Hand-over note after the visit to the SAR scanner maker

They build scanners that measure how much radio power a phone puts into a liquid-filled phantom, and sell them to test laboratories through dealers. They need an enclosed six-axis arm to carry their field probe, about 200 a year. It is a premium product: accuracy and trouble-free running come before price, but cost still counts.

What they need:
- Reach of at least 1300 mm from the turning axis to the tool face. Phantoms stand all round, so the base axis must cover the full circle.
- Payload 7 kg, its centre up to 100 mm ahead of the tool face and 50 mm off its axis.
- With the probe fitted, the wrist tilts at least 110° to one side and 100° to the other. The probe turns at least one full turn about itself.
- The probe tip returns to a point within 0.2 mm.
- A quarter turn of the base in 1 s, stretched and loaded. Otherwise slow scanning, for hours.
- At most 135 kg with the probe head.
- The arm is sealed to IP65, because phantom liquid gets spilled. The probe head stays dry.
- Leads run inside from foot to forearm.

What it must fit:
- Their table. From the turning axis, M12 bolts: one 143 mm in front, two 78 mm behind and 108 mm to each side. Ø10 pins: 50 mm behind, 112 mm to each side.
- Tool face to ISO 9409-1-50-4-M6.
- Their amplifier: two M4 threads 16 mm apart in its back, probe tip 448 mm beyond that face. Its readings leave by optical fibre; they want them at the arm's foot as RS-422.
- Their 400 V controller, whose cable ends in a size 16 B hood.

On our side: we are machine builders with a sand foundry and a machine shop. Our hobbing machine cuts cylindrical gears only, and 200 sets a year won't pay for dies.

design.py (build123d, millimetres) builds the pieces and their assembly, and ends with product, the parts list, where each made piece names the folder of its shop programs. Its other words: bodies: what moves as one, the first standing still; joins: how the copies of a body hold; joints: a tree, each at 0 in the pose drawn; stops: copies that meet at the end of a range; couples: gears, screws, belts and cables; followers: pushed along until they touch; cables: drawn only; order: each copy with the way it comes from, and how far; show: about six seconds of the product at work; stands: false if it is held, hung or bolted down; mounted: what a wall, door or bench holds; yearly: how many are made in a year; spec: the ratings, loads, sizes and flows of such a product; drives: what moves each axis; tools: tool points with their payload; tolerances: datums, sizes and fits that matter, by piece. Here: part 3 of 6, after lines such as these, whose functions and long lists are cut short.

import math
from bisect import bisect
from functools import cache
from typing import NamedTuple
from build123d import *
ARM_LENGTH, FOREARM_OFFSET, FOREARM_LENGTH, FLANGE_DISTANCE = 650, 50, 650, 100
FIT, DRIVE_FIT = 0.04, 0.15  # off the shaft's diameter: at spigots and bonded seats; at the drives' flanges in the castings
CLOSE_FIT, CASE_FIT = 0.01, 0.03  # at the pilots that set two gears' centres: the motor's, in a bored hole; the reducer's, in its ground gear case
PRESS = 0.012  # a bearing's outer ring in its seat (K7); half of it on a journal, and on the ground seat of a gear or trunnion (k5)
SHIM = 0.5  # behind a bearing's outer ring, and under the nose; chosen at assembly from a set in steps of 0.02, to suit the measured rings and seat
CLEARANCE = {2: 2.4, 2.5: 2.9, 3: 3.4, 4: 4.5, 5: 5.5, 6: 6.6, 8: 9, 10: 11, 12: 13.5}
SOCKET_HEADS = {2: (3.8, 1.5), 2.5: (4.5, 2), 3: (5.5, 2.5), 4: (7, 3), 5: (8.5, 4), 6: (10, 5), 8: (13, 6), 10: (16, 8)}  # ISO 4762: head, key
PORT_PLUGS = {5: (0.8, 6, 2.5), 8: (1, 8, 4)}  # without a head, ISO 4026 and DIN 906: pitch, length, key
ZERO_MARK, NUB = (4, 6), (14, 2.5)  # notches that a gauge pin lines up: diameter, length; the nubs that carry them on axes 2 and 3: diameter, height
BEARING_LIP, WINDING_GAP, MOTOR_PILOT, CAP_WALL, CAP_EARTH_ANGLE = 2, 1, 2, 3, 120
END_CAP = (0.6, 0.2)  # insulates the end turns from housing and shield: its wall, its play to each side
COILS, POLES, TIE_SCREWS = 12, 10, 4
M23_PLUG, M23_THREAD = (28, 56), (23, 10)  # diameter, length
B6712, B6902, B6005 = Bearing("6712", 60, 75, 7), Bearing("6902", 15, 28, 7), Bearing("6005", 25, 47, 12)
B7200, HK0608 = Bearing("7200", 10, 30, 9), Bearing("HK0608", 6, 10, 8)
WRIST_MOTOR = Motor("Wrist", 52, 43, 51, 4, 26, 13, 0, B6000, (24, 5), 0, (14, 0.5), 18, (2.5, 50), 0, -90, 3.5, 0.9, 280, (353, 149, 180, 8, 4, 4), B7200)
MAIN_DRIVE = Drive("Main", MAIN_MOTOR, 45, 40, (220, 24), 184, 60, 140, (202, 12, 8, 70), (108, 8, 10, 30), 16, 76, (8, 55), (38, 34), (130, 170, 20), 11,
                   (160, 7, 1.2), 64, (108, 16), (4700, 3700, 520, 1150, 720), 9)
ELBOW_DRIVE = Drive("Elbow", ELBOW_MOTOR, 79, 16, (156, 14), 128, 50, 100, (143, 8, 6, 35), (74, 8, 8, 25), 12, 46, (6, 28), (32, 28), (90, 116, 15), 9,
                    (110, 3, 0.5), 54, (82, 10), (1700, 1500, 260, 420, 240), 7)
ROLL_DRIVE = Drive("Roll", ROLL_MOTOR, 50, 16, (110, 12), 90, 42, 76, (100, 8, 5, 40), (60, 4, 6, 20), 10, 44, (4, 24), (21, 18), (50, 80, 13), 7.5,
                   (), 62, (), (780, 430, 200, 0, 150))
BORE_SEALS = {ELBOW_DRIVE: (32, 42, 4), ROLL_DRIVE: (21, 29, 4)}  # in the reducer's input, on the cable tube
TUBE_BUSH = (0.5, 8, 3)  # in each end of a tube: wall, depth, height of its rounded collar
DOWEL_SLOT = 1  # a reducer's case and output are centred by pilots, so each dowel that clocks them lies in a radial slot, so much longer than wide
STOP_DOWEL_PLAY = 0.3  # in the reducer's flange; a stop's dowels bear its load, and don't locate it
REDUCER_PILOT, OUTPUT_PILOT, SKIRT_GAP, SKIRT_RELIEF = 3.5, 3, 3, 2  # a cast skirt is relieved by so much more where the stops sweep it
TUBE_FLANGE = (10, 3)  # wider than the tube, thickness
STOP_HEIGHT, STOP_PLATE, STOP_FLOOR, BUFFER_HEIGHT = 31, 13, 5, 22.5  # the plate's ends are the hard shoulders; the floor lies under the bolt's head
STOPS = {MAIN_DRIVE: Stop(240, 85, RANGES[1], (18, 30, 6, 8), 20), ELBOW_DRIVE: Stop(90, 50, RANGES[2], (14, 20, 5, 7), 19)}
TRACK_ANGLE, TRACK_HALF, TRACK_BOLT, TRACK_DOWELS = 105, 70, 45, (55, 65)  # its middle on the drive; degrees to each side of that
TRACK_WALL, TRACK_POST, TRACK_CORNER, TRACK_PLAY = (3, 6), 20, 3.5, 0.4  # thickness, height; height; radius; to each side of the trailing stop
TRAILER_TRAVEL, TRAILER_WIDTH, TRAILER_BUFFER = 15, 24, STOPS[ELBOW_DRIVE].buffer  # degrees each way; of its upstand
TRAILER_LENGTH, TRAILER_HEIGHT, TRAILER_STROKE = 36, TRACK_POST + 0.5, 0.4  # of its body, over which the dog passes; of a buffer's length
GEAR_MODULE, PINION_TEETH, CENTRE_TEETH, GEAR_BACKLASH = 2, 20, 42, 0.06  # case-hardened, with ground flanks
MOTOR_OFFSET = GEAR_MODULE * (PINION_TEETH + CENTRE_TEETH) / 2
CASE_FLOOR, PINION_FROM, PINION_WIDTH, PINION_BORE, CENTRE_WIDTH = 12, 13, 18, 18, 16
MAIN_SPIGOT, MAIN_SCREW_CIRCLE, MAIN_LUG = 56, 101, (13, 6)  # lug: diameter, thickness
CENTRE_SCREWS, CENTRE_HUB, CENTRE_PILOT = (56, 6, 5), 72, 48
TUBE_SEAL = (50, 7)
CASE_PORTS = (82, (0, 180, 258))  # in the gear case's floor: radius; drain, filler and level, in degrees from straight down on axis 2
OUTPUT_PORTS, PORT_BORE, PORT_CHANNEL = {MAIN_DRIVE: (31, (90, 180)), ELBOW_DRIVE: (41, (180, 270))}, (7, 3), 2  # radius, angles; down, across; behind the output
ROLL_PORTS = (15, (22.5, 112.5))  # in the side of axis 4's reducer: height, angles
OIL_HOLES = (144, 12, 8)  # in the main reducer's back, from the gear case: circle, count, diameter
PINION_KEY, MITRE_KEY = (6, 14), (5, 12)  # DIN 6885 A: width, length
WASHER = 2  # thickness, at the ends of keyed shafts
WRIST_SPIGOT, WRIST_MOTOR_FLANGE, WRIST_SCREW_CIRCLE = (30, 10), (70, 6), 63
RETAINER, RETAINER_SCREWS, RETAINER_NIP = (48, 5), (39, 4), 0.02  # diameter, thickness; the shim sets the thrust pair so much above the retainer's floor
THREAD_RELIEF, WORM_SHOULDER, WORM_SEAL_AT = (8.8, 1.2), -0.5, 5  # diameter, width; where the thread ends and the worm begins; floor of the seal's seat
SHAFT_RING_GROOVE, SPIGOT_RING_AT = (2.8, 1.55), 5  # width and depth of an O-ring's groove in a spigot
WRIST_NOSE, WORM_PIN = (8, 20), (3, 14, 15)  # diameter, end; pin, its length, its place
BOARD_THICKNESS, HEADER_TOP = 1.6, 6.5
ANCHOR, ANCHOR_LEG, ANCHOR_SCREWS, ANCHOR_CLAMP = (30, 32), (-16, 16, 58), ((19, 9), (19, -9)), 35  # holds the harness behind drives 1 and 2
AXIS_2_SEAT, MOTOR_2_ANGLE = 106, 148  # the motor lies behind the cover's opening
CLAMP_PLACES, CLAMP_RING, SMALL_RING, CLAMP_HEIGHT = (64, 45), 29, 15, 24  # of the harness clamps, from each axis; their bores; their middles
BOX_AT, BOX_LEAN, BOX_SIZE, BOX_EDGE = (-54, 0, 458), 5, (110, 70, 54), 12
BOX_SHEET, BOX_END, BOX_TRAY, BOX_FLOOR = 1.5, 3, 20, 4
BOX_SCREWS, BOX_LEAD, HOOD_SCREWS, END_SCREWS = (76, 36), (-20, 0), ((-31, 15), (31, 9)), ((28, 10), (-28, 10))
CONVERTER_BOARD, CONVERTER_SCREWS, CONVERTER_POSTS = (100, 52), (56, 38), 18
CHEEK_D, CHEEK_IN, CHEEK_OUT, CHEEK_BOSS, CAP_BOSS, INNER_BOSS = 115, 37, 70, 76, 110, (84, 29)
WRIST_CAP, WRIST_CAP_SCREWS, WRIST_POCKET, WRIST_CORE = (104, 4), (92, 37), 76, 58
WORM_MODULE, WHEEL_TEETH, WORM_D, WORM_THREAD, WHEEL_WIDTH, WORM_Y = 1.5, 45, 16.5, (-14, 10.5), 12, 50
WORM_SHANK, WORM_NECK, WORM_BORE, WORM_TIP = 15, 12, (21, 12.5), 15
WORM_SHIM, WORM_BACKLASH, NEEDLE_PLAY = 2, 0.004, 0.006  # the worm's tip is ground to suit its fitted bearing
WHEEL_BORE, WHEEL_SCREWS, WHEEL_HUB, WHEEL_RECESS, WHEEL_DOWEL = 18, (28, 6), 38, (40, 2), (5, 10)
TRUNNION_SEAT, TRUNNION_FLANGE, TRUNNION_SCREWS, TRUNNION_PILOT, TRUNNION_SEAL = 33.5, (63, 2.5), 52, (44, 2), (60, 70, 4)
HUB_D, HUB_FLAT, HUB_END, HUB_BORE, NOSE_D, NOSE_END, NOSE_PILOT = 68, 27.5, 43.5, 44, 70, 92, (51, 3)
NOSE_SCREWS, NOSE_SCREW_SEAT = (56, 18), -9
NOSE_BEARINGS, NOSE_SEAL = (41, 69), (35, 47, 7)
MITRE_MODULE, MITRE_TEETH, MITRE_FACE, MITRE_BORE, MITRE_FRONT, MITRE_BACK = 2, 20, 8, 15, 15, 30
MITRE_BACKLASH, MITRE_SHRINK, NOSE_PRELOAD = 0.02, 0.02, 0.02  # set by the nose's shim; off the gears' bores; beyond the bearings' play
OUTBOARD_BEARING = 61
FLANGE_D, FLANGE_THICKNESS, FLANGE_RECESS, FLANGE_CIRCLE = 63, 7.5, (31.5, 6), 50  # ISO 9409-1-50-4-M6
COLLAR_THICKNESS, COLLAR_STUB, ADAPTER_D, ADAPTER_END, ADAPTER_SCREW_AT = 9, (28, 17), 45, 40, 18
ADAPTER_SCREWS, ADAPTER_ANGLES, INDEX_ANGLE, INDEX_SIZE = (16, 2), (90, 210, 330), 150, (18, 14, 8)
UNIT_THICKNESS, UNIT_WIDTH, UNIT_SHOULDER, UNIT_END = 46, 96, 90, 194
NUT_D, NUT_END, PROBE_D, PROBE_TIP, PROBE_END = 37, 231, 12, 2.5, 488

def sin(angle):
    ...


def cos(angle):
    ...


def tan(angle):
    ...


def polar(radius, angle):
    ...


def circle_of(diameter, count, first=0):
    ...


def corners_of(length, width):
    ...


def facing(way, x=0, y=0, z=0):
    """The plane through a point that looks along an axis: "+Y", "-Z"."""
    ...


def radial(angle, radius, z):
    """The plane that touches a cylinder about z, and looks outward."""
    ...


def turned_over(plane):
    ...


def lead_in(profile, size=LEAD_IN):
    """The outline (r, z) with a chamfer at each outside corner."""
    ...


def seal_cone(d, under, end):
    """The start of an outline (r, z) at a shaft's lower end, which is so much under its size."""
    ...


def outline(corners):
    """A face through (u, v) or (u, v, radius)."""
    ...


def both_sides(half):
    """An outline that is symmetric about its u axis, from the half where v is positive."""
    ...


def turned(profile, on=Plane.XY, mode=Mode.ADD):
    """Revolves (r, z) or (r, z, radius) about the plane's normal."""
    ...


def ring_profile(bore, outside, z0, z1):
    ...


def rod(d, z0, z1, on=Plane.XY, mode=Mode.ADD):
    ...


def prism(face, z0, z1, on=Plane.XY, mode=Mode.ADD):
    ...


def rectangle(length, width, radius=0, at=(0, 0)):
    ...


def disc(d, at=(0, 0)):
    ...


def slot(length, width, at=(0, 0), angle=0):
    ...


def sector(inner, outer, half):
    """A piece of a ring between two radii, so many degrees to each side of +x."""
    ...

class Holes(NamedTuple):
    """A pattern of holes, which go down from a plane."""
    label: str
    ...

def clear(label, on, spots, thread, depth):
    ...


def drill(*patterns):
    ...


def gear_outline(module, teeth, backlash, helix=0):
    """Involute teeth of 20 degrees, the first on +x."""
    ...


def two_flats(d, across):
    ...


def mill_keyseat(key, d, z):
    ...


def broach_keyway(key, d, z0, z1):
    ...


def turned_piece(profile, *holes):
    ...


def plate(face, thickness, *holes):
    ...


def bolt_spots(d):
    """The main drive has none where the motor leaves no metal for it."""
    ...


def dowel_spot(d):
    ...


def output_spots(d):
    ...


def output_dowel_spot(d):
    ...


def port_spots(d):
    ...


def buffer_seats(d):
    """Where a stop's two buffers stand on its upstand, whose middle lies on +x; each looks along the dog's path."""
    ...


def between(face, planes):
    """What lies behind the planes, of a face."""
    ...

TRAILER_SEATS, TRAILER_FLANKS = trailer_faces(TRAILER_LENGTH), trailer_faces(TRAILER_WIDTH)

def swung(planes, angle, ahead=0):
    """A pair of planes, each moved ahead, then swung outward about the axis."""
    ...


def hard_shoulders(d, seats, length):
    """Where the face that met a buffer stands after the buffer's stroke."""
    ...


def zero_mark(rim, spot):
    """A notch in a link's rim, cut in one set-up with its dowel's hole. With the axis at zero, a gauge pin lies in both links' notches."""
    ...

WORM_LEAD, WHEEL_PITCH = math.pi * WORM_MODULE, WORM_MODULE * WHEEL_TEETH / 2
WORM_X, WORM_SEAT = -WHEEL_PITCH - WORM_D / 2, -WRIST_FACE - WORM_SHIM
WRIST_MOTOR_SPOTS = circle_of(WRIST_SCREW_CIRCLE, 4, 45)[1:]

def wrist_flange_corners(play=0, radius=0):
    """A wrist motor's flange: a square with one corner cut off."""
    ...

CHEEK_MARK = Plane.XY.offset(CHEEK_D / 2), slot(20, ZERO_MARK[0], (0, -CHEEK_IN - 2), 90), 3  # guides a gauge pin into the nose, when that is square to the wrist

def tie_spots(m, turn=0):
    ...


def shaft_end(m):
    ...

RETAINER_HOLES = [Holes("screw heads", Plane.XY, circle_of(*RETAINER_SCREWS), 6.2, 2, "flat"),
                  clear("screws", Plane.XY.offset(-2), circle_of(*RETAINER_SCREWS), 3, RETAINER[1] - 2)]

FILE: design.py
def retainer_profile():
    """It clamps the thrust pair's outer rings, holds the worm's seal ahead of the locknut, and is the motor's spigot."""
    (width, depth), (spigot, length), seal = SHAFT_RING_GROOVE, WRIST_SPIGOT, WRIST_MOTOR.seal[0]
    pilot, flange, back, way = (spigot - FIT) / 2, (RETAINER[0] - FIT) / 2, -RETAINER[1], WORM_SHANK / 2 + 2
    return lead_in([(seal / 2, back), (flange, back), (flange, 0), (pilot, 0), (pilot, SPIGOT_RING_AT), (pilot - depth, SPIGOT_RING_AT),
                    (pilot - depth, SPIGOT_RING_AT + width), (pilot, SPIGOT_RING_AT + width), (pilot, length), (way, length), (way, WORM_SEAL_AT),
                    (seal / 2, WORM_SEAL_AT)], 0.3)


def make_bearing_retainer():
    return turned_piece(retainer_profile(), *RETAINER_HOLES)


WORM_SHIM_HOLES = clear("screws", Plane.XY.offset(WORM_SHIM), WRIST_MOTOR_SPOTS, 3, WORM_SHIM)


def worm_shim_outline():
    return outline(wrist_flange_corners(radius=3)) - disc(WRIST_SPIGOT[0] + 0.5)


def make_worm_shim():
    return plate(worm_shim_outline(), WORM_SHIM, WORM_SHIM_HOLES)

def make_stator(m):
    """Bought: the laminated stack with its coils."""
    inside, back = m.rotor / 2 + 0.5, m.stack_front - m.stack
    with BuildPart() as part:
        turned(lead_in(ring_profile(2 * inside, m.stator - FIT, back, m.stack_front), 0.3))
        width = 2 * (inside + 1) * tan(180 / COILS) - 1
        coil = Plane.YZ.location * rectangle(width, m.stack + 2 * m.turns, 0.4 * min(width, 2 * m.turns), at=(0, back + m.stack / 2))
        extrude([Rot(0, 0, k * 360 / COILS) * Pos(inside + 1, 0, 0) * coil for k in range(COILS)], 0.96 * (m.stator / 2 - 1.5) - inside - 1)
    return part.part


def make_end_cap(m, rear):
    """Bought: a channel that is bonded to the stack's end, z = 0, and covers the end turns, which are pressed to height. The leads leave through the rear one."""
    wall, play = END_CAP
    inside, outside, top = m.rotor / 2 + wall, m.stator / 2 - 1.3, m.turns + play
    leads = [Holes("leads", Plane.XY.offset(top + wall), [(m.lead_radius, 0)], m.sleeve + play, wall)] if rear else []
    return turned_piece([(inside, 0), (inside + wall, 0), (inside + wall, top), (outside - wall, top), (outside - wall, 0), (outside, 0), (outside, top + wall),
                         (inside, top + wall)], *leads)


def make_lead_bush(m):
    """Bought: thin-walled tubing, which lines the leads' hole in the shield. End cap and brake shut it in."""
    return turned_piece(ring_profile(m.sleeve + END_CAP[1], m.lead_hole + FIT, m.shield_end - MOTOR_PILOT, m.shield_front))


def make_rotor(m):
    """Bought: the sleeve with its magnets."""
    with BuildPart() as part:
        turned(lead_in(ring_profile(m.seat, m.rotor, m.stack_front - m.stack, m.stack_front), 0.3))
        for k in range(POLES):
            prism(Rot(0, 0, k * 360 / POLES) * rectangle(4, 1.2, at=(m.rotor / 2, 0)), m.shield_front, m.wall, mode=Mode.SUBTRACT)
    return part.part


def brake_disc_profile(m):
    middle, hub, rim = (m.shield_end + m.brake_end) / 2 + 1, m.drive_d / 2 + 3, m.lead_radius - m.lead_hole / 2 - 1.25
    return [(0, middle + 3), (hub, middle + 3), (hub, middle + 1), (rim, middle + 1), (rim, middle - 1), (hub, middle - 1), (hub, middle - 5), (0, middle - 5)]


def reader_holes(m):
    return Holes("encoder", facing("-Z", z=m.brake_end - MOTOR_PILOT), circle_of(2 * m.lead_radius, 2, -45), 2, 5, "tapped")


def make_brake_body(m):
    """Bought: magnet body, springs and armature."""
    with BuildPart() as part:
        back, pilot = m.brake_end - MOTOR_PILOT, (m.stator - FIT) / 2
        turned(lead_in([(m.stator / 2, m.shield_end), (m.outside / 2, m.shield_end), (m.outside / 2, m.brake_end), (pilot, m.brake_end), (pilot, back),
                        (m.drive_d / 2 + 0.5, back),
                        (m.drive_d / 2 + 0.5, m.shield_end - MOTOR_PILOT - 0.3), (m.stator / 2, m.shield_end - MOTOR_PILOT - 0.3)], 0.3))
        middle = brake_disc_profile(m)[2][1] - 1
        turned([(r and r + 0.3, z + math.copysign(0.15, z - middle)) for r, z in brake_disc_profile(m)], mode=Mode.SUBTRACT)
        drill(clear("tie screws", Plane.XY.offset(m.shield_end), tie_spots(m), m.tie[0], m.brake[0]),
              Holes("leads", Plane.XY.offset(m.shield_end), [(m.lead_radius, 0)], m.sleeve + 2 * END_CAP[1], m.brake[0] + MOTOR_PILOT), reader_holes(m))
    return part.part


def make_brake_disc(m):
    with BuildPart() as part:
        turned(brake_disc_profile(m))
        prism(two_flats(m.drive_d, m.flats), m.brake_end, m.shield_end, mode=Mode.SUBTRACT)
    return part.part


def make_encoder_reader(m):
    """Bought: the board that reads the code disc."""
    top = m.brake_end - MOTOR_PILOT
    with BuildPart() as part:
        turned(ring_profile(m.encoder_seat + 1, m.stator - 3, top - BOARD_THICKNESS, top))
        prism(rectangle(12, 12, at=(m.lead_radius + 2, 0)), top - 2, top, mode=Mode.SUBTRACT)
        for angle in (90, 135, 180, 270, 315):
            prism(Rot(0, 0, angle) * rectangle(4, 6, at=(m.lead_radius, 0)), top - BOARD_THICKNESS - 1.5, top)
        drill(clear("screws", Plane.XY.offset(top), circle_of(2 * m.lead_radius, 2, 45), 2, BOARD_THICKNESS))
    return part.part


def make_code_disc(m):
    top = m.brake_end - MOTOR_PILOT - BOARD_THICKNESS - 0.6
    return turned_piece([(m.encoder_seat / 2, top), (m.lead_radius - 5, top), (m.lead_radius - 5, top - 1.5), (m.encoder_seat / 2 + 2, top - 1.5),
                         (m.encoder_seat / 2 + 2, top - 3.3), (m.encoder_seat / 2, top - 3.3)])


def outlet(thread, body, height, reach):
    """The end of an angled socket; it looks toward +y."""
    return facing("+Y", 0, reach, height - body / 2)


def make_angled_socket(size, across):
    """Bought: keyed. The two small sizes are drawn with their plugs."""
    thread, body, height, reach = size
    with BuildPart() as part:
        turned([(0, -5), (thread / 2, -5), (thread / 2, 0), (body / 2, 0), (body / 2, height, 2), (0, height)])
        rod(across, -reach, 0, outlet(*size))
    return part.part


def make_m23_plug():
    """Bought: its coupling nut screws over the socket, whose end is z = 0."""
    (across, length), (thread, depth) = M23_PLUG, M23_THREAD
    r, end = across / 2, length - depth
    return turned_piece([(0, 0), (thread / 2, 0), (thread / 2, -depth), (r, -depth, 1), (r, 10, 1), (r - 1.5, 10), (r - 1.5, end - 12), (r - 3, end - 12),
                         (r - 3, end, 4), (0, end)])


# ================================================================ reducers, bought
def lobes(d, roller):
    """A cycloid disc's outline: the path of a ring pin, less the pin."""
    radius, e, count, points = d.pins[0] / 2, d.pins[2], d.ratio + 1, []
    for k in range(6 * d.ratio):
        t = k * 60 / d.ratio
        path = Vector(*polar(radius, t)) - Vector(*polar(e, count * t))
        points.append(path - (Vector(*polar(radius, t)) - Vector(*polar(e * count, count * t))).normalized() * roller)
    return Face(Wire([Edge.make_spline(points, periodic=True)]))


def roll_ports():
    height, angles = ROLL_PORTS
    return [radial(angle, ROLL_DRIVE.body / 2, height) for angle in angles]


def reducer_holes(d):
    """The stops' dowel holes and the oil ports are made to order."""
    top, pins = Plane.XY.offset(d.flange[1]), []
    holes = [clear("bolts", top, bolt_spots(d), d.bolts[2], d.flange[1])]
    if d not in STOPS:
        return [*holes, *(Holes("oil port", on, [(0, 0)], 5, (d.body - d.cam) / 2 - 3, "tapped through") for on in roll_ports())]
    for middle, angles in ((STOPS[d].angle, stop_dowels(d)), (TRACK_ANGLE, TRACK_DOWELS if d is MAIN_DRIVE else ())):
        pins += on_bolt_circle(d, angles, middle)
    return [*holes, Holes("stops' dowels", top, pins, d.dowel[0] + STOP_DOWEL_PLAY, d.dowel[0] + 1, "flat")]


def cut_dowel_slot(d, spots, on=Plane.XY):
    """It goes up from a plane, and is made to order."""
    width = d.dowel[0] + FIT / 4
    for x, y in spots:
        prism(slot(width + DOWEL_SLOT, width, (x, y), math.degrees(math.atan2(y, x))), 0, d.dowel[0] + 1, on, Mode.SUBTRACT)


def output_holes(d):
    top, (pitch, length, _) = Plane.XY.offset(d.length), PORT_PLUGS[8]
    ports = [Holes("oil ports", top, port_spots(d), 8, length + 2, "tapped through", pitch)] if d in OUTPUT_PORTS else []
    return [Holes("link", top, output_spots(d), d.output_bolts[2], d.output_bolts[3] - d.web + 1, "tapped through"), *ports]


def carrier_spots(d):
    return circle_of(d.carrier[0], 8, 22.5)


def output_seal_size(d):
    return d.output, min(d.bearing[1] + 4, d.body - 6), d.length - 6 - d.bearing_from - d.bearing[2]


def input_journal(d):
    return BORE_SEALS[d][1] / 2 + 3 if d in BORE_SEALS else d.bore / 2 + 4


def bore_seal_seat(d):
    """At the input's end; the seal's open side looks along +z, toward the gears' oil."""
    return facing("-Z", z=2 * d.disc + 9.5)


def make_reducer_case(d):
    """The ring of pins, or the circular spline, with its flange."""
    top, lip, seal = d.length - 5, d.bearing_from + d.bearing[2], output_seal_size(d)
    teeth, way = (d.pins[0] if d.pins else d.cam + 2.4) / 2, CENTRE_HUB / 2 + 0.2 if d is MAIN_DRIVE else d.cam / 2 - 1.8
    pilot, head = (d.body - (CASE_FIT if d is MAIN_DRIVE else 2 * FIT)) / 2, SOCKET_HEADS[d.bolts[2]][0] + 1
    with BuildPart() as part:
        turned(lead_in([(way, -REDUCER_PILOT), (pilot, -REDUCER_PILOT), (pilot, 0), (d.flange[0] / 2 - 0.5, 0),
                        (d.flange[0] / 2 - 0.5, d.flange[1]), (d.body / 2, d.flange[1]), (d.body / 2, top),
                        (seal[1] / 2, top), (seal[1] / 2, lip + 1), (d.bearing[1] / 2, lip + 1), (d.bearing[1] / 2, d.bearing_from), (teeth, d.bearing_from),
                        (teeth, -0.3), (way, -0.3)]))
        if d.pins:
            extrude([Pos(0, 0, -0.3) * disc(d.pins[1], spot) for spot in circle_of(d.pins[0], d.ratio + 1)], 2 * d.disc + 1.2)
            for x, y in bolt_spots(d):
                prism(Rot(0, 0, math.degrees(math.atan2(y, x))) * slot(2 * head, head, ((d.bolts[0] + head) / 2, 0)), d.flange[1] - d.sunk, d.flange[1],
                      mode=Mode.SUBTRACT)
        else:
            rod(2 * teeth + 6, 2 * ROLL_PORTS[0] - d.bearing_from, d.bearing_from, mode=Mode.SUBTRACT)  # joins the oil ports round the flexspline
        if d is MAIN_DRIVE:
            drill(Holes("oil", Plane.XY.offset(-0.3), circle_of(*OIL_HOLES[:2]), OIL_HOLES[2], REDUCER_PILOT))
        drill(*reducer_holes(d))
        cut_dowel_slot(d, dowel_spot(d))
    return part.part


def make_reducer_output(d):
    """The output flange, with the pins that the discs drive, or with the flexspline."""
    inner, back, lip, journal = d.bearing[0] / 2, 2 * d.disc + 1, d.bearing_from + d.bearing[2], input_journal(d)
    tube = (d.tube[0] + TUBE_FLANGE[0]) / 2
    cup = [] if d.pins else [(d.cam / 2 + 0.1, back), (d.cam / 2 + 0.1, 0), (d.cam / 2 + 1, 0), (d.cam / 2 + 1, back + 1.5), (inner, back + 1.5)]
    with BuildPart() as part:
        turned(lead_in([(journal, back), *(cup or [(inner, back)]), (inner, lip), (d.output / 2 - (0 if d.pins else 6), lip),
                        *([] if d.pins else [(d.output / 2 - 6, lip + 0.5), (d.output / 2, lip + 0.5)]), (d.output / 2, d.length - 4),
                        ((d.output - FIT) / 2, d.length - 3.5), ((d.output - FIT) / 2, d.length), (tube, d.length), (tube, d.length - TUBE_FLANGE[1]),
                        (d.tube[0] / 2, d.length - TUBE_FLANGE[1]),
                        (d.tube[0] / 2, back + 9), (journal, back + 9)], 0.3))
        if d.pins:  # each oil port leads down to the discs, and across to the room under the seal
            (radius, angles), (down, across) = OUTPUT_PORTS[d], PORT_BORE
            turned(ring_profile(2 * radius - down, d.output, back, back + PORT_CHANNEL), mode=Mode.SUBTRACT)
            extrude([disc(d.carrier[1], spot) for spot in carrier_spots(d)], back + PORT_CHANNEL)
            drill(Holes("oil", Plane.XY.offset(d.length), port_spots(d), down, d.length - back),
                  *(Holes("air", radial(angle, d.output / 2, lip), [(0, 0)], across, d.output / 2 - radius) for angle in angles))
        drill(*output_holes(d))
        cut_dowel_slot(d, output_dowel_spot(d), turned_over(Plane.XY.offset(d.length)))
    return part.part


CENTRE_SEAT = facing("-Z", z=-REDUCER_PILOT - 1)
CENTRE_THREADS = Holes("centre gear", CENTRE_SEAT, circle_of(*CENTRE_SCREWS[:2]), CENTRE_SCREWS[2], 11, "tapped through")


def make_reducer_input(d):
    """The hollow shaft with its two eccentrics, or the wave generator."""
    journal, back, m, pilot = input_journal(d) - 0.05, 2 * d.disc + 1, d.motor, (CENTRE_PILOT + PRESS / 2) / 2
    with BuildPart() as part:
        turned(ring_profile(0, 2 * journal, 0, back + 8.9))
        if d.pins:
            for k, side in enumerate((1, -1)):
                prism(disc(d.cam, (side * d.pins[2], 0)), k * (d.disc + 0.5), d.disc + 0.5 + k * (d.disc + 0.4))
        else:
            rod(d.cam, 0, d.disc + 3)
        if d is MAIN_DRIVE:
            turned([(0, 0), (d.cam / 2 - 2, 0), (d.cam / 2 - 2, -0.5), (CENTRE_HUB / 2, -0.5), (CENTRE_HUB / 2, CENTRE_SEAT.origin.Z),
                    (pilot, CENTRE_SEAT.origin.Z), (pilot, -6.7), (pilot - 0.3, -7), (0, -7)])
            drill(CENTRE_THREADS)
        else:
            rod(d.cam - 4, -REDUCER_PILOT, 0)
            prism(two_flats(m.drive_d, m.flats), -5, shaft_end(m) - d.mount + 0.3, mode=Mode.SUBTRACT)
            rod(BORE_SEALS[d][1], -1, BORE_SEALS[d][2], bore_seal_seat(d), Mode.SUBTRACT)
        rod(d.bore, -10, d.length, mode=Mode.SUBTRACT)
    return part.part


def make_cycloid_disc(d):
    on = Plane.XY.offset(d.disc)
    return plate(lobes(d, d.pins[1] / 2 + 0.2), d.disc, Holes("eccentric", on, [(0, 0)], d.cam + 0.1, d.disc),
                 Holes("output pins", on, carrier_spots(d), d.carrier[1] + 2 * d.pins[2] + 0.2, d.disc))


def make_roller_ring(d, outer):
    """One ring of a crossed-roller bearing."""
    bore, outside, width = d.bearing
    z0, gap = d.bearing_from, 0.05 if outer else -0.05
    race, edge = (bore + outside) / 4 + gap, (outside if outer else bore) / 2
    return turned_piece([(edge, z0), (race, z0), (race, z0 + width / 2 - 3), (race + 3, z0 + width / 2), (race, z0 + width / 2 + 3), (race, z0 + width),
                         (edge, z0 + width)])


# ================================================================ gear cases, gears, tubes and stops
def case_profile():
    d, lip = MAIN_DRIVE, CASE_FLOOR - TUBE_SEAL[1]
    return lead_in([(d.bore / 2, 0), ((d.flange[0] - DRIVE_FIT) / 2, 0), ((d.flange[0] - DRIVE_FIT) / 2, d.mount), (d.body / 2, d.mount),
                    (d.body / 2, CASE_FLOOR), (TUBE_SEAL[0] / 2, CASE_FLOOR), (TUBE_SEAL[0] / 2, lip), (d.bore / 2, lip)])


CASE_THREADS = [Holes("motor", facing("-Z", MOTOR_OFFSET), circle_of(MAIN_SCREW_CIRCLE, 2, 90), 5, 7.5, "tapped"),
                Holes("harness anchor", facing("-Z"), [(-CLAMP_HEIGHT - x, y) for x, y in ANCHOR_SCREWS], 5, 6.5, "tapped")]
OIL_PLUGS = [polar(CASE_PORTS[0], 90 - MOTOR_2_ANGLE + angle) for angle in CASE_PORTS[1]]
CASE_TOP, CASE_INSIDE = Plane.XY.offset(MAIN_DRIVE.mount), Plane.XY.offset(CASE_FLOOR)
CASE_HOLES = [clear("drive bolts", CASE_TOP, bolt_spots(MAIN_DRIVE), MAIN_DRIVE.bolts[2], MAIN_DRIVE.mount),
              Holes("dowel", CASE_TOP, dowel_spot(MAIN_DRIVE), MAIN_DRIVE.dowel[0], MAIN_DRIVE.mount, "reamed through"),
              Holes("motor spigot", CASE_INSIDE, [(MOTOR_OFFSET, 0)], MAIN_SPIGOT, CASE_FLOOR),
              Holes("oil plugs", CASE_INSIDE, OIL_PLUGS, 10, CASE_FLOOR, "tapped through", 1), *CASE_THREADS]


def make_gear_case():
    return turned_piece(case_profile(), *CASE_HOLES)


def blank_profile(teeth, bore, width):
    return lead_in(ring_profile(bore, GEAR_MODULE * (teeth + 2), 0, width))


def make_pinion():
    with BuildPart() as part:
        prism(gear_outline(GEAR_MODULE, PINION_TEETH, GEAR_BACKLASH), 0, PINION_WIDTH)
        turned(blank_profile(PINION_TEETH + 0.01, PINION_BORE, PINION_WIDTH), mode=Mode.INTERSECT)
        broach_keyway(PINION_KEY, PINION_BORE, 0, PINION_WIDTH)
    return part.part


CENTRE_FROM = PINION_FROM + (PINION_WIDTH - CENTRE_WIDTH) / 2
CENTRE_LENGTH = MAIN_DRIVE.mount + CENTRE_SEAT.origin.Z - CENTRE_FROM
CENTRE_HOLES = [Holes("screw heads", facing("-Z"), CENTRE_THREADS.spots, 9.5, 6, "flat"),
                clear("screws", facing("-Z", z=6), CENTRE_THREADS.spots, CENTRE_SCREWS[2], CENTRE_LENGTH - 6)]


def centre_profile(teeth=CENTRE_TEETH):
    tip, bore = GEAR_MODULE * (teeth + 2) / 2, MAIN_DRIVE.bore / 2
    return lead_in([(bore, 0), (tip, 0), (tip, CENTRE_WIDTH), (CENTRE_HUB / 2, CENTRE_WIDTH), (CENTRE_HUB / 2, CENTRE_LENGTH),
                    (CENTRE_PILOT / 2, CENTRE_LENGTH), (CENTRE_PILOT / 2, CENTRE_LENGTH - 3), (bore, CENTRE_LENGTH - 3)])


def make_centre_gear():
    with BuildPart() as part:
        prism(gear_outline(GEAR_MODULE, CENTRE_TEETH, GEAR_BACKLASH), 0, CENTRE_LENGTH)
        turned(centre_profile(CENTRE_TEETH + 0.01), mode=Mode.INTERSECT)
        drill(*CENTRE_HOLES)
    return part.part


def tube_end(d):
    return TUBE_BUSH[2] + (0.5 if d is MAIN_DRIVE else d.motor.cap_end - 1)


def seal_track(d):
    """From and to: where the tube is hardened under its seal."""
    end, width = (CASE_FLOOR, TUBE_SEAL[1]) if d is MAIN_DRIVE else (d.mount + bore_seal_seat(d).origin.Z, BORE_SEALS[d][2])
    return end - width - 1, end + 3


def tube_profile(d):
    """It enters its seal out of sight, by the cone and without its bush, which is pushed in afterwards."""
    (outside, bore), flange, seat = d.tube, (d.tube[0] + TUBE_FLANGE[0]) / 2 - 0.2, d.face - TUBE_FLANGE[1]
    cone = seal_cone(outside - FIT, outside - bore - 1, tube_end(d))
    return lead_in([(bore / 2, tube_end(d)), *cone, ((outside - FIT) / 2, seat), (flange, seat), (flange, d.face), (bore / 2, d.face)])


def make_main_tube():
    return turned_piece(tube_profile(MAIN_DRIVE))


def make_elbow_tube():
    return turned_piece(tube_profile(ELBOW_DRIVE))


def make_roll_tube():
    return turned_piece(tube_profile(ROLL_DRIVE))


def on_bolt_circle(d, angles, middle=0):
    return [polar(d.bolts[0] / 2, middle + side * angle) for angle in angles for side in (1, -1)]


def stop_dowels(d):
    return [120 / d.bolts[1]]


def stop_outline(d):
    """An arc on the reducer's flange; its middle lies on +x."""
    return between(sector(d.body / 2 + 0.5, d.flange[0] / 2, 45), hard_shoulders(d, buffer_seats(d), STOPS[d].buffer[1]))


def stop_holes(d, spots, dowel_angles, height):
    """From above for the bolts, from below for the dowels."""
    thread = d.bolts[2]
    return [Holes("bolt heads", Plane.XY.offset(height), spots, SOCKET_HEADS[thread][0] + 1, height - STOP_FLOOR, "flat"),
            clear("bolts", Plane.XY.offset(STOP_FLOOR), spots, thread, STOP_FLOOR),
            Holes("dowels", facing("-Z"), on_bolt_circle(d, dowel_angles), d.dowel[0], d.dowel[0] + 0.5, "reamed")]


STOP_HOLES = {d: stop_holes(d, [(d.bolts[0] / 2, 0)], stop_dowels(d), STOP_HEIGHT) for d in STOPS}
TRACK_HOLES = stop_holes(MAIN_DRIVE, on_bolt_circle(MAIN_DRIVE, [TRACK_BOLT]), TRACK_DOWELS, TRACK_POST)
TRACK_ENDS = swung(TRAILER_SEATS, TRAILER_TRAVEL, TRAILER_BUFFER[1])
TRACK_STEPS = swung(TRAILER_SEATS, TRAILER_TRAVEL + math.degrees(TRAILER_STROKE * TRAILER_BUFFER[1] / (MAIN_DRIVE.bolts[0] / 2)))
TRACK_RADIUS = MAIN_DRIVE.flange[0] / 2 - TRACK_WALL[0]
TRAILER_THREADS = [Holes("buffer", seat, [(0, 0)], TRAILER_BUFFER[2], TRAILER_BUFFER[3] + 1.5, "tapped") for seat in TRAILER_SEATS]


def buffer_holes(d):
    *_, thread, length = STOPS[d].buffer
    return [Holes("buffer", seat, [(0, 0)], thread, length + 1.5, "tapped") for seat in buffer_seats(d)]


def stop_block(d):
    """A plate with an upstand, which carries a buffer on each side."""
    with BuildPart() as part:
        prism(stop_outline(d), 0, STOP_PLATE)
        prism(between(stop_outline(d), buffer_seats(d)), STOP_PLATE, STOP_HEIGHT)
        drill(*STOP_HOLES[d], *buffer_holes(d))
    return part.part


def make_main_stop():
    return stop_block(MAIN_DRIVE)


def make_elbow_stop():
    return stop_block(ELBOW_DRIVE)


def rounded_arc(inner, outer, ends, radius):
    """A piece of a ring between two planes, with its outer corners rounded."""
    face = between(sector(inner, outer, 60), ends).face()
    return face.fillet_2d(radius, [v for v in face.vertices() if math.hypot(v.X, v.Y) > outer - 0.1])


def track_outline():
    return sector(MAIN_DRIVE.body / 2 + 0.5, MAIN_DRIVE.flange[0] / 2, TRACK_HALF)


def track_way(outer, ends):
    return rounded_arc(MAIN_DRIVE.body / 2 - 11, outer, ends, TRACK_CORNER)


def make_stop_track():
    """Two posts, each with a step that lies on the reducer's flange, and between them a low wall that keeps the trailing stop against the reducer's body."""
    with BuildPart() as part:
        prism(track_outline(), 0, TRACK_POST)
        prism(track_way(TRACK_RADIUS + 15, TRACK_ENDS), TRACK_WALL[1], TRACK_POST, mode=Mode.SUBTRACT)
        prism(track_way(TRACK_RADIUS, TRACK_STEPS), 0, TRACK_WALL[1], mode=Mode.SUBTRACT)
        drill(*TRACK_HOLES)
    return part.part


def trailer_outline():
    return rounded_arc(MAIN_DRIVE.body / 2 + TRACK_PLAY, TRACK_RADIUS - TRACK_PLAY, TRAILER_SEATS, TRACK_CORNER + 0.5)


def make_trailing_stop():
    """It slides, greased, on the reducer's flange, under the shoulder's web. After a buffer's stroke its body lands on the step, and the dog holds its tail down."""
    with BuildPart() as part:
        prism(trailer_outline(), 0, TRAILER_HEIGHT)
        prism(between(trailer_outline(), TRAILER_FLANKS), TRAILER_HEIGHT, STOP_HEIGHT)
        drill(*TRAILER_THREADS)
    return part.part


def washer_outline(outside):
    return disc(outside) - disc(CLEARANCE[5])


def make_pinion_washer():
    return plate(washer_outline(PINION_BORE + 8), WASHER)


def make_mitre_washer():
    return plate(washer_outline(MITRE_BORE + 5), WASHER)


# ================================================================ wrist gearing
# Worm and wheel are a bought, matched set, as the shop's hob cuts no throat
WORM_FROM, WORM_ROOT, WORM_OUTSIDE = WORM_SEAT + WORM_SHOULDER, WORM_D - 2.4 * WORM_MODULE, WORM_D + 2 * WORM_MODULE
WORM_HOLE = Holes("cross pin", facing("+X", WORM_SHANK / 2, 0, WORM_SEAT + WORM_PIN[2]), [(0, 0)], WORM_PIN[0], WORM_SHANK, "reamed through")
WORM_SOCKET = Holes("motor shaft", facing("-Z", z=WORM_FROM), [(0, 0)], WRIST_NOSE[0], WRIST_NOSE[1] - WORM_SHOULDER + 1, "flat")
WHEEL_BACK, WHEEL_D = WORM_Y - WHEEL_WIDTH / 2, 2 * WHEEL_PITCH + 3 * WORM_MODULE


def thread_half(radius):
    """Half of the worm's thread, along its axis."""
    return WORM_LEAD / 4 - (radius - WORM_D / 2) * tan(20)


def make_worm():
    """Bought: right-handed, one start; a gap lies on +x at z = 0. Its shank bears on the shaft's shoulder."""
    (start, end), shank, neck, tip = WORM_THREAD, WORM_SEAT + WRIST_NOSE[1] + 4, WORM_NECK / 2, HK0608.bore / 2
    half = lambda d: WORM_LEAD / 2 - thread_half(d / 2) + WORM_BACKLASH / 2
    gap = Rot(90, 0, 0) * outline([(d / 2, side * half(d)) for d, side in ((WORM_ROOT, -1), (WORM_OUTSIDE + 1, -1), (WORM_OUTSIDE + 1, 1), (WORM_ROOT, 1))])
    turn = Solid.sweep(gap, Wire([Edge.make_helix(WORM_LEAD, WORM_LEAD, WORM_D / 2)]), is_frenet=True)
    with BuildPart() as part:
        turned(lead_in([(0, WORM_FROM), *seal_cone(WORM_SHANK, 2, WORM_FROM), (WORM_SHANK / 2, shank), (neck, shank + 3), (neck, start), (WORM_OUTSIDE / 2, start),
                        (WORM_OUTSIDE / 2, end), (tip + 1, end), (tip, end + 1), (tip, WORM_TIP + HK0608.width), (0, WORM_TIP + HK0608.width)], 0.4),
               Plane.XY.rotated((0, 0, 45)))
        for k in range(-4, 3):
            add(Pos(0, 0, k * WORM_LEAD) * turn, mode=Mode.SUBTRACT)
        drill(WORM_SOCKET, WORM_HOLE)
    return part.part


WHEEL_FACE = Plane.XY.offset(WHEEL_WIDTH / 2 - WHEEL_RECESS[1])
WHEEL_SPOTS, WHEEL_DOWELS = circle_of(*WHEEL_SCREWS, 45), circle_of(WHEEL_SCREWS[0], 2, 45 + 180 / WHEEL_SCREWS[1])


def wheel_gap(z):
    """What the worm's thread sweeps out of the wheel as both turn, in one plane."""
    reach = WORM_D - WORM_ROOT / 2
    root = -WORM_X - math.sqrt(reach ** 2 - z ** 2)

    def flank(r, side):
        angles = []
        for angle in (k / 5 for k in range(-150, 151)):
            x, y = polar(r, angle)
            radius, along = math.hypot(WORM_X + x, z), WORM_LEAD * math.atan2(z, -WORM_X - x) / (2 * math.pi)
            if radius < reach + 1e-6:
                angles.append(side * angle + math.degrees((side * (along - y) + thread_half(radius)) / WHEEL_PITCH))
        return Vector(*polar(r, side * max(angles)), z)

    up, down = ([flank(root + f * (WHEEL_D / 2 + 0.2 - root), side) for f in (0, 0.15, 0.35, 0.6, 1)] for side in (1, -1))
    return Wire([Edge.make_spline(up), Edge.make_line(up[-1], down[-1]), Edge.make_spline(down[::-1]), Edge.make_line(down[0], up[0])])


def make_worm_wheel():
    """Bought: throated, so that it touches the worm along lines; the first tooth lies on +x. Only its bore centres it: the dowels are bonded in wider holes."""
    half, hub, face = WHEEL_WIDTH / 2, WHEEL_RECESS[0] / 2, WHEEL_FACE.origin.Z
    gap = Solid.make_loft([wheel_gap(k * (half + 0.2) / 3) for k in range(-3, 4)])
    with BuildPart() as part:
        turned([(WHEEL_BORE / 2, -half), (WHEEL_D / 2, -half), (WHEEL_D / 2, half), (hub, half), (hub, face), (WHEEL_BORE / 2, face)])
        Torus(-WORM_X, WORM_D / 2 - WORM_MODULE, mode=Mode.SUBTRACT)
        add([Rot(0, 0, (k + 0.5) * 360 / WHEEL_TEETH) * gap for k in range(WHEEL_TEETH)], mode=Mode.SUBTRACT)
        drill(clear("screws", WHEEL_FACE, WHEEL_SPOTS, 4, half + face), Holes("dowels", WHEEL_FACE, WHEEL_DOWELS, WHEEL_DOWEL[0] + 0.1, half + face))
    return part.part


TRUNNION_END = TRUNNION_SEAT + B6712.width + TRUNNION_FLANGE[1]
TRUNNION_SPOTS = circle_of(TRUNNION_SCREWS, 6, 90)[1:]
TRUNNION_DOWEL = [(0, TRUNNION_SCREWS / 2)]
TRUNNION_HOLES = [Holes("screw heads", Plane.XY.offset(TRUNNION_END), TRUNNION_SPOTS, 8, TRUNNION_FLANGE[1] - 0.2, "flat"),
                  clear("screws", Plane.XY.offset(TRUNNION_END - TRUNNION_FLANGE[1] + 0.2), TRUNNION_SPOTS, 4, TRUNNION_SEAT + B6712.width + 0.2 - HUB_FLAT),
                  Holes("dowel", Plane.XY.offset(TRUNNION_END), TRUNNION_DOWEL, 3, TRUNNION_END - HUB_FLAT, "reamed through")]
WHEEL_SEAT, BEVEL_FLANGE = Plane.XY.offset(WHEEL_BACK), MITRE_BACK + B6902.width + 1
BEVEL_SHAFT_HOLES = [Holes("wheel", WHEEL_SEAT, WHEEL_SPOTS, 4, WHEEL_BACK - BEVEL_FLANGE, "tapped through"),
                     Holes("wheel's dowels", WHEEL_SEAT, WHEEL_DOWELS, WHEEL_DOWEL[0], WHEEL_BACK - BEVEL_FLANGE, "reamed through")]
DRIVE_TRUNNION_HOLES = [BEVEL_SHAFT_HOLES[0]._replace(depth=7.5, kind="tapped"), BEVEL_SHAFT_HOLES[1]._replace(kind="reamed")]


HUB_SEAT, WHEEL_PILOT = TRUNNION_PILOT[0] + PRESS / 2, WHEEL_BORE + PRESS / 2  # each is ground in one holding with the journals that it must run true to


def trunnion_outside():
    pilot, journal, flange, lip = HUB_SEAT / 2, B6712.journal / 2, TRUNNION_FLANGE[0] / 2, TRUNNION_SEAT + B6712.width
    return [(pilot, HUB_FLAT - TRUNNION_PILOT[1]), (pilot, HUB_FLAT), *seal_cone(B6712.journal, 2.5, HUB_FLAT), (journal, lip), (flange, lip), (flange, TRUNNION_END)]


def drive_trunnion_profile():
    pilot, end = WHEEL_PILOT / 2, WHEEL_BACK + WHEEL_WIDTH - WHEEL_RECESS[1] - 1
    return lead_in([(0, HUB_FLAT - TRUNNION_PILOT[1]), *trunnion_outside(), (WHEEL_HUB / 2, TRUNNION_END), (WHEEL_HUB / 2, WHEEL_BACK), (pilot, WHEEL_BACK),
                    (pilot, end), (0, end)], 0.4)


def hollow_trunnion_profile():
    seat, lip, relief = B6902.outside / 2, B6902.shoulder / 2 + 0.5, BEVEL_FLANGE - 0.6
    return lead_in([(lip, HUB_FLAT - TRUNNION_PILOT[1]), *trunnion_outside(), (WHEEL_HUB / 2 + 1, TRUNNION_END), (WHEEL_HUB / 2 + 1, relief), (seat, relief),
                    (seat, MITRE_BACK), (lip, MITRE_BACK)], 0.4)


def make_drive_trunnion():
    return turned_piece(drive_trunnion_profile(), *TRUNNION_HOLES, *DRIVE_TRUNNION_HOLES)


def make_hollow_trunnion():
    return turned_piece(hollow_trunnion_profile(), *TRUNNION_HOLES)


MITRE_KEY_AT = (MITRE_FRONT + MITRE_BACK + 1) / 2
MITRE_SCREW = Holes("gear screw", facing("-Z", z=MITRE_FRONT + 0.5), [(0, 0)], 5, 9, "tapped")


def bevel_shaft_profile():
    """One ground seat takes the inboard bearing and the gear, whose screw clamps both."""
    journal, pilot, lip, end = B6902.journal / 2, WHEEL_PILOT / 2, MITRE_BACK + B6902.width, OUTBOARD_BEARING + B6902.width
    return lead_in([(0, MITRE_FRONT + 0.5), (journal, MITRE_FRONT + 0.5), (journal, lip), (journal + 1.5, lip), (journal + 1.5, BEVEL_FLANGE),
                    (WHEEL_HUB / 2, BEVEL_FLANGE), (WHEEL_HUB / 2, WHEEL_BACK), (pilot, WHEEL_BACK), (pilot, OUTBOARD_BEARING), (journal, OUTBOARD_BEARING),
                    (journal, end), (0, end)], 0.4)


def make_bevel_shaft():
    with BuildPart() as part:
        turned(bevel_shaft_profile())
        mill_keyseat(MITRE_KEY, MITRE_BORE, MITRE_KEY_AT)
        drill(MITRE_SCREW, *BEVEL_SHAFT_HOLES)
    return part.part

def make_mitre_gear():
    """Bought: straight teeth; the cone's apex is the origin, the first tooth lies on +x. It is shrunk on, and the key only backs that up."""
    pitch, bore, thin = MITRE_MODULE * MITRE_TEETH / 2, (MITRE_BORE - MITRE_SHRINK) / 2, MITRE_BACKLASH / MITRE_MODULE / 2
    cone = pitch / cos(45)
    inner, virtual = (cone - MITRE_FACE) / cone, MITRE_TEETH / cos(45)
    involute = lambda a: math.tan(a) - a
    half = lambda h: math.degrees((math.pi / 2 - thin) / virtual + involute(math.radians(20)) - involute(math.acos(min(cone * cos(20) / (cone + h), 1))))
    on_cone = lambda h, side: Vector(pitch, 0, pitch) + Vector(cos(45), 0, -sin(45)) * ((cone + h) * cos(half(h)) - cone) + Vector(0,
            side * (cone + h) * sin(half(h)), 0)
    heights, root = (-1.5 * MITRE_MODULE, 0, 0.95 * MITRE_MODULE), 1.25 * MITRE_MODULE
    up, down = ([on_cone(h, side) for h in heights] for side in (1, -1))
    section = lambda f: Face(Wire([Edge.make_three_point_arc(*(p * f for p in up)), Edge.make_line(up[2] * f, down[2] * f),
                                   Edge.make_three_point_arc(*(p * f for p in down[::-1])), Edge.make_line(down[0] * f, up[0] * f)]))
    tooth = Solid.make_loft([section(f).outer_wire() for f in (inner + 0.01, 0.99)], ruled=True)
    heel, toe = (pitch - root * cos(45), pitch + root * sin(45)), (inner * (pitch - root * cos(45)), inner * (pitch + root * sin(45)))
    with BuildPart() as part:
        turned([(bore, MITRE_FRONT), (toe[0] - 2, MITRE_FRONT), (toe[0] - 1.2, toe[1] + 1.2), toe, heel, (heel[0] - 3, heel[1] + 3),
                (12, heel[1] + 3), (12, MITRE_BACK - 0.5), (9.5, MITRE_BACK - 0.5), (9.5, MITRE_BACK), (bore, MITRE_BACK)])
        add([Rot(0, 0, k * 360 / MITRE_TEETH) * tooth for k in range(MITRE_TEETH)])
        broach_keyway(MITRE_KEY, MITRE_BORE, 0, MITRE_BACK)
    return part.part


def wrist_cap_profile():
    face, pilot, seat = CHEEK_BOSS + WRIST_CAP[1], (WRIST_POCKET - FIT) / 2, OUTBOARD_BEARING + B6902.width + SHIM
    (width, depth), groove, boss = SHAFT_RING_GROOVE, CHEEK_BOSS - 2, B6902.outside / 2 + 5
    return lead_in([(0, face), (WRIST_CAP[0] / 2, face), (WRIST_CAP[0] / 2, CHEEK_BOSS), (pilot, CHEEK_BOSS), (pilot, groove), (pilot - depth, groove),
                    (pilot - depth, groove - width), (pilot, groove - width), (pilot, CHEEK_BOSS - 7), (boss, CHEEK_BOSS - 7), (boss, OUTBOARD_BEARING),
                    (B6902.outside / 2, OUTBOARD_BEARING), (B6902.outside / 2, seat), (B6902.shoulder / 2, seat), (B6902.shoulder / 2, seat + 3), (0, seat + 3)], 0.4)


WRIST_CAP_HOLES = [Holes("screw heads", Plane.XY.offset(CHEEK_BOSS + WRIST_CAP[1]), circle_of(WRIST_CAP_SCREWS[0], 2), 6.2, 2, "flat"),
                   clear("screws", Plane.XY.offset(CHEEK_BOSS + WRIST_CAP[1] - 2), circle_of(WRIST_CAP_SCREWS[0], 2), 3, WRIST_CAP[1] - 2)]


def make_wrist_cap():
    return turned_piece(wrist_cap_profile(), *WRIST_CAP_HOLES)


# ================================================================ hand
HUB_SIDES = {1: facing("+Y", y=HUB_FLAT).rotated((0, 180, 0)), -1: facing("-Y", y=-HUB_FLAT)}
HUB_HOLES = {"side": lambda on: [Holes("trunnion", on, TRUNNION_SPOTS, 4, 8, "tapped"), Holes("dowel", on, TRUNNION_DOWEL, 3, 3, "reamed")],
             "back": clear("nose screws", facing("-Z", z=NOSE_SCREW_SEAT), corners_of(*NOSE_SCREWS), 4, HUB_END - NOSE_SCREW_SEAT)}


def hub_recesses():
    return [slot(19, 9, (x + math.copysign(5, x), y)) for x, y in corners_of(*NOSE_SCREWS)]


def hub_outline():
    r = HUB_D / 2
    return Face(Wire([Edge.make_three_point_arc((-r, 0), (0, -r), (r, 0)), Edge.make_line((r, 0), (r, HUB_END)), Edge.make_line((r, HUB_END), (-r, HUB_END)),
                      Edge.make_line((-r, HUB_END), (-r, 0))]))


def make_hub():
    with BuildPart() as part:
        prism(hub_outline(), -HUB_FLAT, HUB_FLAT, Plane.XZ)
        rod(TRUNNION_PILOT[0], -HUB_FLAT, HUB_FLAT, Plane.XZ, Mode.SUBTRACT)
        rod(HUB_BORE, 8, HUB_END, mode=Mode.SUBTRACT)
        rod(NOSE_PILOT[0], HUB_END - NOSE_PILOT[1] - 0.5, HUB_END, mode=Mode.SUBTRACT)
        for recess in hub_recesses():
            prism(recess, -HUB_D, NOSE_SCREW_SEAT, mode=Mode.SUBTRACT)
        drill(HUB_HOLES["back"], *(h for on in HUB_SIDES.values() for h in HUB_HOLES["side"](on)))
    return part.part


NOSE_FROM = HUB_END + SHIM
NOSE_THREADS = Holes("hub", facing("-Z", z=NOSE_FROM), corners_of(*NOSE_SCREWS), 4, 8.5, "tapped")
NOSE_MARKS = [Holes(f"gauge pin of axis {n}", on, [(0, 0)], ZERO_MARK[0], 4, "reamed")
              for n, on in ((5, radial(-90, NOSE_D / 2, CHEEK_D / 2 - CHEEK_MARK[2] + ZERO_MARK[0] / 2)), (6, facing("+Z", 0, -FLANGE_D / 2, NOSE_END)))]
NOSE_SHIM_HOLES = clear("screws", Plane.XY.offset(SHIM), corners_of(*NOSE_SCREWS), 4, SHIM)


def nose_profile():
    seat, lip, pilot, (rear, front) = B6005.seat / 2, B6005.shoulder / 2, (NOSE_PILOT[0] - FIT) / 2, NOSE_BEARINGS
    return lead_in([(seat, rear), (pilot, rear), (pilot, NOSE_FROM), (NOSE_D / 2, NOSE_FROM), (NOSE_D / 2, NOSE_END), (seat, NOSE_END), (seat, front),
                    (lip, front), (lip, rear + B6005.width), (seat, rear + B6005.width)])


def make_nose():
    return turned_piece(nose_profile(), NOSE_THREADS, *NOSE_MARKS)


def nose_shim_outline():
    return disc(NOSE_D) - disc(NOSE_PILOT[0] + 0.3)


def make_nose_shim():
    return plate(nose_shim_outline(), SHIM, NOSE_SHIM_HOLES)


FLANGE = Plane.XY.offset(FLANGE_DISTANCE)
FLANGE_HOLES = [Holes("tool", FLANGE, circle_of(FLANGE_CIRCLE, 4, 45), 6, FLANGE_THICKNESS, "tapped through"),
                Holes("tool dowel", FLANGE, [(FLANGE_CIRCLE / 2, 0)], 6, FLANGE_THICKNESS, "reamed through"),
                zero_mark(FLANGE, (0, -FLANGE_D / 2))._replace(depth=FLANGE_THICKNESS + 0.5)]


def flange_profile():
    seat, journal, track, back, floor = B6902.journal / 2, B6005.journal / 2, NOSE_SEAL[0] / 2, FLANGE_DISTANCE - FLANGE_THICKNESS, FLANGE_DISTANCE - FLANGE_RECESS[1]
    rear, front = NOSE_BEARINGS[0] + 0.5, NOSE_BEARINGS[1] + B6005.width
    return lead_in([(0, MITRE_FRONT + 0.5), (seat, MITRE_FRONT + 0.5), (seat, rear), (journal, rear), (journal, front), (journal + 3, front),
                    (journal + 3, front + 1.5), (track, front + 1.5), (track, back), (FLANGE_D / 2, back), (FLANGE_D / 2, FLANGE_DISTANCE),
                    (FLANGE_RECESS[0] / 2, FLANGE_DISTANCE), (FLANGE_RECESS[0] / 2, floor), (0, floor)])


def make_tool_flange():
    with BuildPart() as part:
        turned(flange_profile())
        mill_keyseat(MITRE_KEY, MITRE_BORE, MITRE_KEY_AT)
        drill(MITRE_SCREW, *FLANGE_HOLES)
    return part.part


def spacer_profile():
    return lead_in(ring_profile(MITRE_BORE + 0.1, 30, MITRE_BACK, NOSE_BEARINGS[0]))


def make_mitre_spacer():
    return turned_piece(spacer_profile())


def sleeve_profile():
    """Between the inner rings, and ground to suit: shorter than the nose's shoulder between the outer ones by the end play that is measured on the
    fitted pair, and by the preload."""
    return lead_in(ring_profile(B6005.bore + 0.1, 30, NOSE_BEARINGS[0] + B6005.width, NOSE_BEARINGS[1] - NOSE_PRELOAD), 0.3)


def make_bearing_sleeve():
    return turned_piece(sleeve_profile())


# ================================================================ tool
COLLAR_FACE = Plane.XY.offset(COLLAR_THICKNESS)
COLLAR_HOLES = [Holes("screw heads", COLLAR_FACE, FLANGE_HOLES[0].spots, 11, 3.5, "flat"),
                clear("screws", COLLAR_FACE.offset(-3.5), FLANGE_HOLES[0].spots, 6, COLLAR_THICKNESS - 3.5),
                Holes("dowel", COLLAR_FACE, FLANGE_HOLES[1].spots, 6.1, COLLAR_THICKNESS)]
COLLAR_THREADS = [Holes("adapter", radial(a, COLLAR_STUB[0] / 2, ADAPTER_SCREW_AT), [(0, 0)], 4, 8, "tapped") for a in ADAPTER_ANGLES]


def collar_profile():
    pilot, stub = (FLANGE_RECESS[0] - FIT) / 2, (COLLAR_STUB[0] - FIT) / 2
    return lead_in([(0, -3), (pilot, -3), (pilot, 0), (FLANGE_D / 2, 0), (FLANGE_D / 2, COLLAR_THICKNESS), (stub, COLLAR_THICKNESS),
                    (stub, COLLAR_THICKNESS + COLLAR_STUB[1]), (0, COLLAR_THICKNESS + COLLAR_STUB[1])])


def make_tool_collar():
    return turned_piece(collar_profile(), *COLLAR_HOLES, *COLLAR_THREADS)


ADAPTER_FLOOR = ADAPTER_END - 8
ADAPTER_HOLES = clear("unit screws", Plane.XY.offset(ADAPTER_END), circle_of(*ADAPTER_SCREWS, 90), 4, ADAPTER_END - ADAPTER_FLOOR)
INDEX_SEAT = radial(INDEX_ANGLE, ADAPTER_D / 2 - 2, ADAPTER_SCREW_AT)
ADAPTER_SIDE_HOLES = [*(h for a in ADAPTER_ANGLES
                        for h in (Holes("screw heads", radial(a, ADAPTER_D / 2, ADAPTER_SCREW_AT), [(0, 0)], 8.5, 2.5, "flat"),
                                  clear("screws", radial(a, ADAPTER_D / 2 - 2.5, ADAPTER_SCREW_AT), [(0, 0)], 4, 8))),
                      Holes("index block", INDEX_SEAT, [(0, 0)], 3, 7.5, "tapped through")]


def adapter_profile():
    return lead_in([(0, ADAPTER_END), (ADAPTER_D / 2, ADAPTER_END), (ADAPTER_D / 2, COLLAR_THICKNESS), (COLLAR_STUB[0] / 2, COLLAR_THICKNESS),
                    (COLLAR_STUB[0] / 2, ADAPTER_FLOOR), (0, ADAPTER_FLOOR)])


def make_tool_adapter():
    with BuildPart() as part:
        turned(adapter_profile())
        prism(rectangle(INDEX_SIZE[1] + 0.2, 40), 0, 5, INDEX_SEAT, Mode.SUBTRACT)
        drill(ADAPTER_HOLES, *ADAPTER_SIDE_HOLES)
    return part.part


INDEX_HOLES = [Holes("screw head", Plane.XY.offset(INDEX_SIZE[2]), [(0, 0)], 6.5, 2, "flat"),
               clear("screw", Plane.XY.offset(INDEX_SIZE[2] - 2), [(0, 0)], 3, INDEX_SIZE[2] - 2)]


def index_outline():
    return rectangle(INDEX_SIZE[1], INDEX_SIZE[0], 1.5)


def make_index_block():
    return plate(index_outline(), INDEX_SIZE[2], *INDEX_HOLES)


UNIT_THREADS = Holes("adapter", facing("-Z", z=ADAPTER_END), ADAPTER_HOLES.spots, 4, 10, "tapped through")
UNIT_PORTS, UNIT_COAX, UNIT_LAMP = ((34, 108), (-20, 72), (-20, 94)), (-22, 178), (34, 120)  # y, z on its -x face
PROBE_SOCKET = (24, UNIT_END + 22)


def make_acquisition_unit():
    """Bought: battery-powered amplifier and converter, with collision sensing."""
    half, thick = UNIT_WIDTH / 2, UNIT_THICKNESS / 2
    with BuildPart() as part:
        shape = outline([(y, z, r) for z, y, r in both_sides([(ADAPTER_END, 25, 4), (UNIT_SHOULDER, half, 24), (UNIT_END, half, 2)])])
        prism(shape, -thick, thick, Plane.YZ)
        fillet(part.faces().filter_by(Axis.X).edges(), 1.5)
        prism(rectangle(76, 62, 3, at=(0, 136)), thick, thick + 13, Plane.YZ)
        prism(rectangle(30, 66, 3, at=(26, 136)), -thick, -thick + 1, Plane.YZ, Mode.SUBTRACT)
        prism(rectangle(12, 20, 3, at=(0, UNIT_END - 4)), -half - 1, -half + 2, Plane.XZ, Mode.SUBTRACT)
        turned([(0, 0), (4, 0), (4, 5), (7.5, 5), (7.5, 18, 2), (0, 18)], facing("-X", -thick, *UNIT_COAX))
        turned([(0, -2), (2.5, -2), (2.5, 2, 2), (0, 2)], facing("-X", -thick, *UNIT_LAMP))
        for y, z in UNIT_PORTS:
            rod(11, -2, 2, facing("-X", -thick, y, z))
            rod(6, -8, 2, facing("-X", -thick, y, z), Mode.SUBTRACT)
        rod(PROBE_SOCKET[0], UNIT_END, PROBE_SOCKET[1])
        rod(PROBE_D, UNIT_END + 4, PROBE_SOCKET[1], mode=Mode.SUBTRACT)
        drill(UNIT_THREADS)
    return part.part


def make_probe():
    """Bought: three dipoles in the tip, on resistive leads."""
    r, seat = PROBE_D / 2, PROBE_SOCKET[1]
    return turned_piece([(0, UNIT_END + 5), (r - FIT, UNIT_END + 5), (r - FIT, seat), (10, seat), (10, NUT_END - 4), (r, NUT_END - 4), (r, PROBE_END - 34),
                         (PROBE_TIP / 2, PROBE_END - 18), (PROBE_TIP / 2, PROBE_END), (0, PROBE_END)])


def make_probe_nut():
    thread, start = PROBE_SOCKET[0] / 2, UNIT_END + 2
    return turned_piece([(thread, start), (NUT_D / 2, start, 1), (NUT_D / 2, NUT_END, 2), (PROBE_D / 2 + 0.3, NUT_END), (PROBE_D / 2 + 0.3, NUT_END - 4),
                         (thread, NUT_END - 4)])


def make_optical_plug():
    """Bought: its ferrule points to -z."""
    with BuildPart() as part:
        rod(6, -8, 0)
        prism(rectangle(13, 10, 1.5), 0, 14)
        rod(9, 14, 19)
    return part.part


# ================================================================ converter
BOX_INSIDE = (BOX_SIZE[0] - 2 * BOX_END, BOX_SIZE[1] - 2 * BOX_SHEET)
TRAY_POCKET = (BOX_INSIDE[0] - 16, BOX_INSIDE[1] - 14)
TRAY_FLOOR = Plane.XY.offset(BOX_FLOOR)
TRAY_HOLES = {"top": [clear("screws", TRAY_FLOOR, corners_of(*BOX_SCREWS), 4, BOX_FLOOR), Holes("user line", TRAY_FLOOR, [BOX_LEAD], 12, BOX_FLOOR),
                      Holes("board", TRAY_FLOOR, corners_of(*CONVERTER_SCREWS), 3, BOX_FLOOR, "tapped through")],
              **{way: [Holes("hood", facing(way, y=side * BOX_INSIDE[1] / 2), [(x, -side * z) for x, z in HOOD_SCREWS], 3, 7, "tapped through")]
                 for way, side in (("+Y", 1), ("-Y", -1))},
              **{way: [Holes("end plate", facing(way, x=side * BOX_INSIDE[0] / 2), [(y, side * z) for y, z in END_SCREWS], 3, 6, "tapped")]
                 for way, side in (("+X", 1), ("-X", -1))}}


def make_converter_tray():
    with BuildPart() as part:
        prism(rectangle(*BOX_INSIDE), 0, BOX_TRAY)
        prism(rectangle(*TRAY_POCKET, 5.5), BOX_FLOOR, BOX_TRAY, mode=Mode.SUBTRACT)
        drill(*(h for patterns in TRAY_HOLES.values() for h in patterns))
    return part.part


def box_section(inset, foot=0):
    half, top, edge = BOX_SIZE[1] / 2 - inset, BOX_SIZE[2] - inset, BOX_EDGE - inset
    return outline([(half, foot), (half, top, edge), (-half, top, edge), (-half, foot)])


def make_converter_hood():
    with BuildPart() as part:
        prism(box_section(0, 1) - box_section(BOX_SHEET), -BOX_INSIDE[0] / 2 + 0.2, BOX_INSIDE[0] / 2 - 0.2, Plane.YZ)
        drill(*(clear("screws", TRAY_HOLES[way][0].on.offset(BOX_SHEET), TRAY_HOLES[way][0].spots, 3, BOX_SHEET) for way in ("+Y", "-Y")))
    return part.part
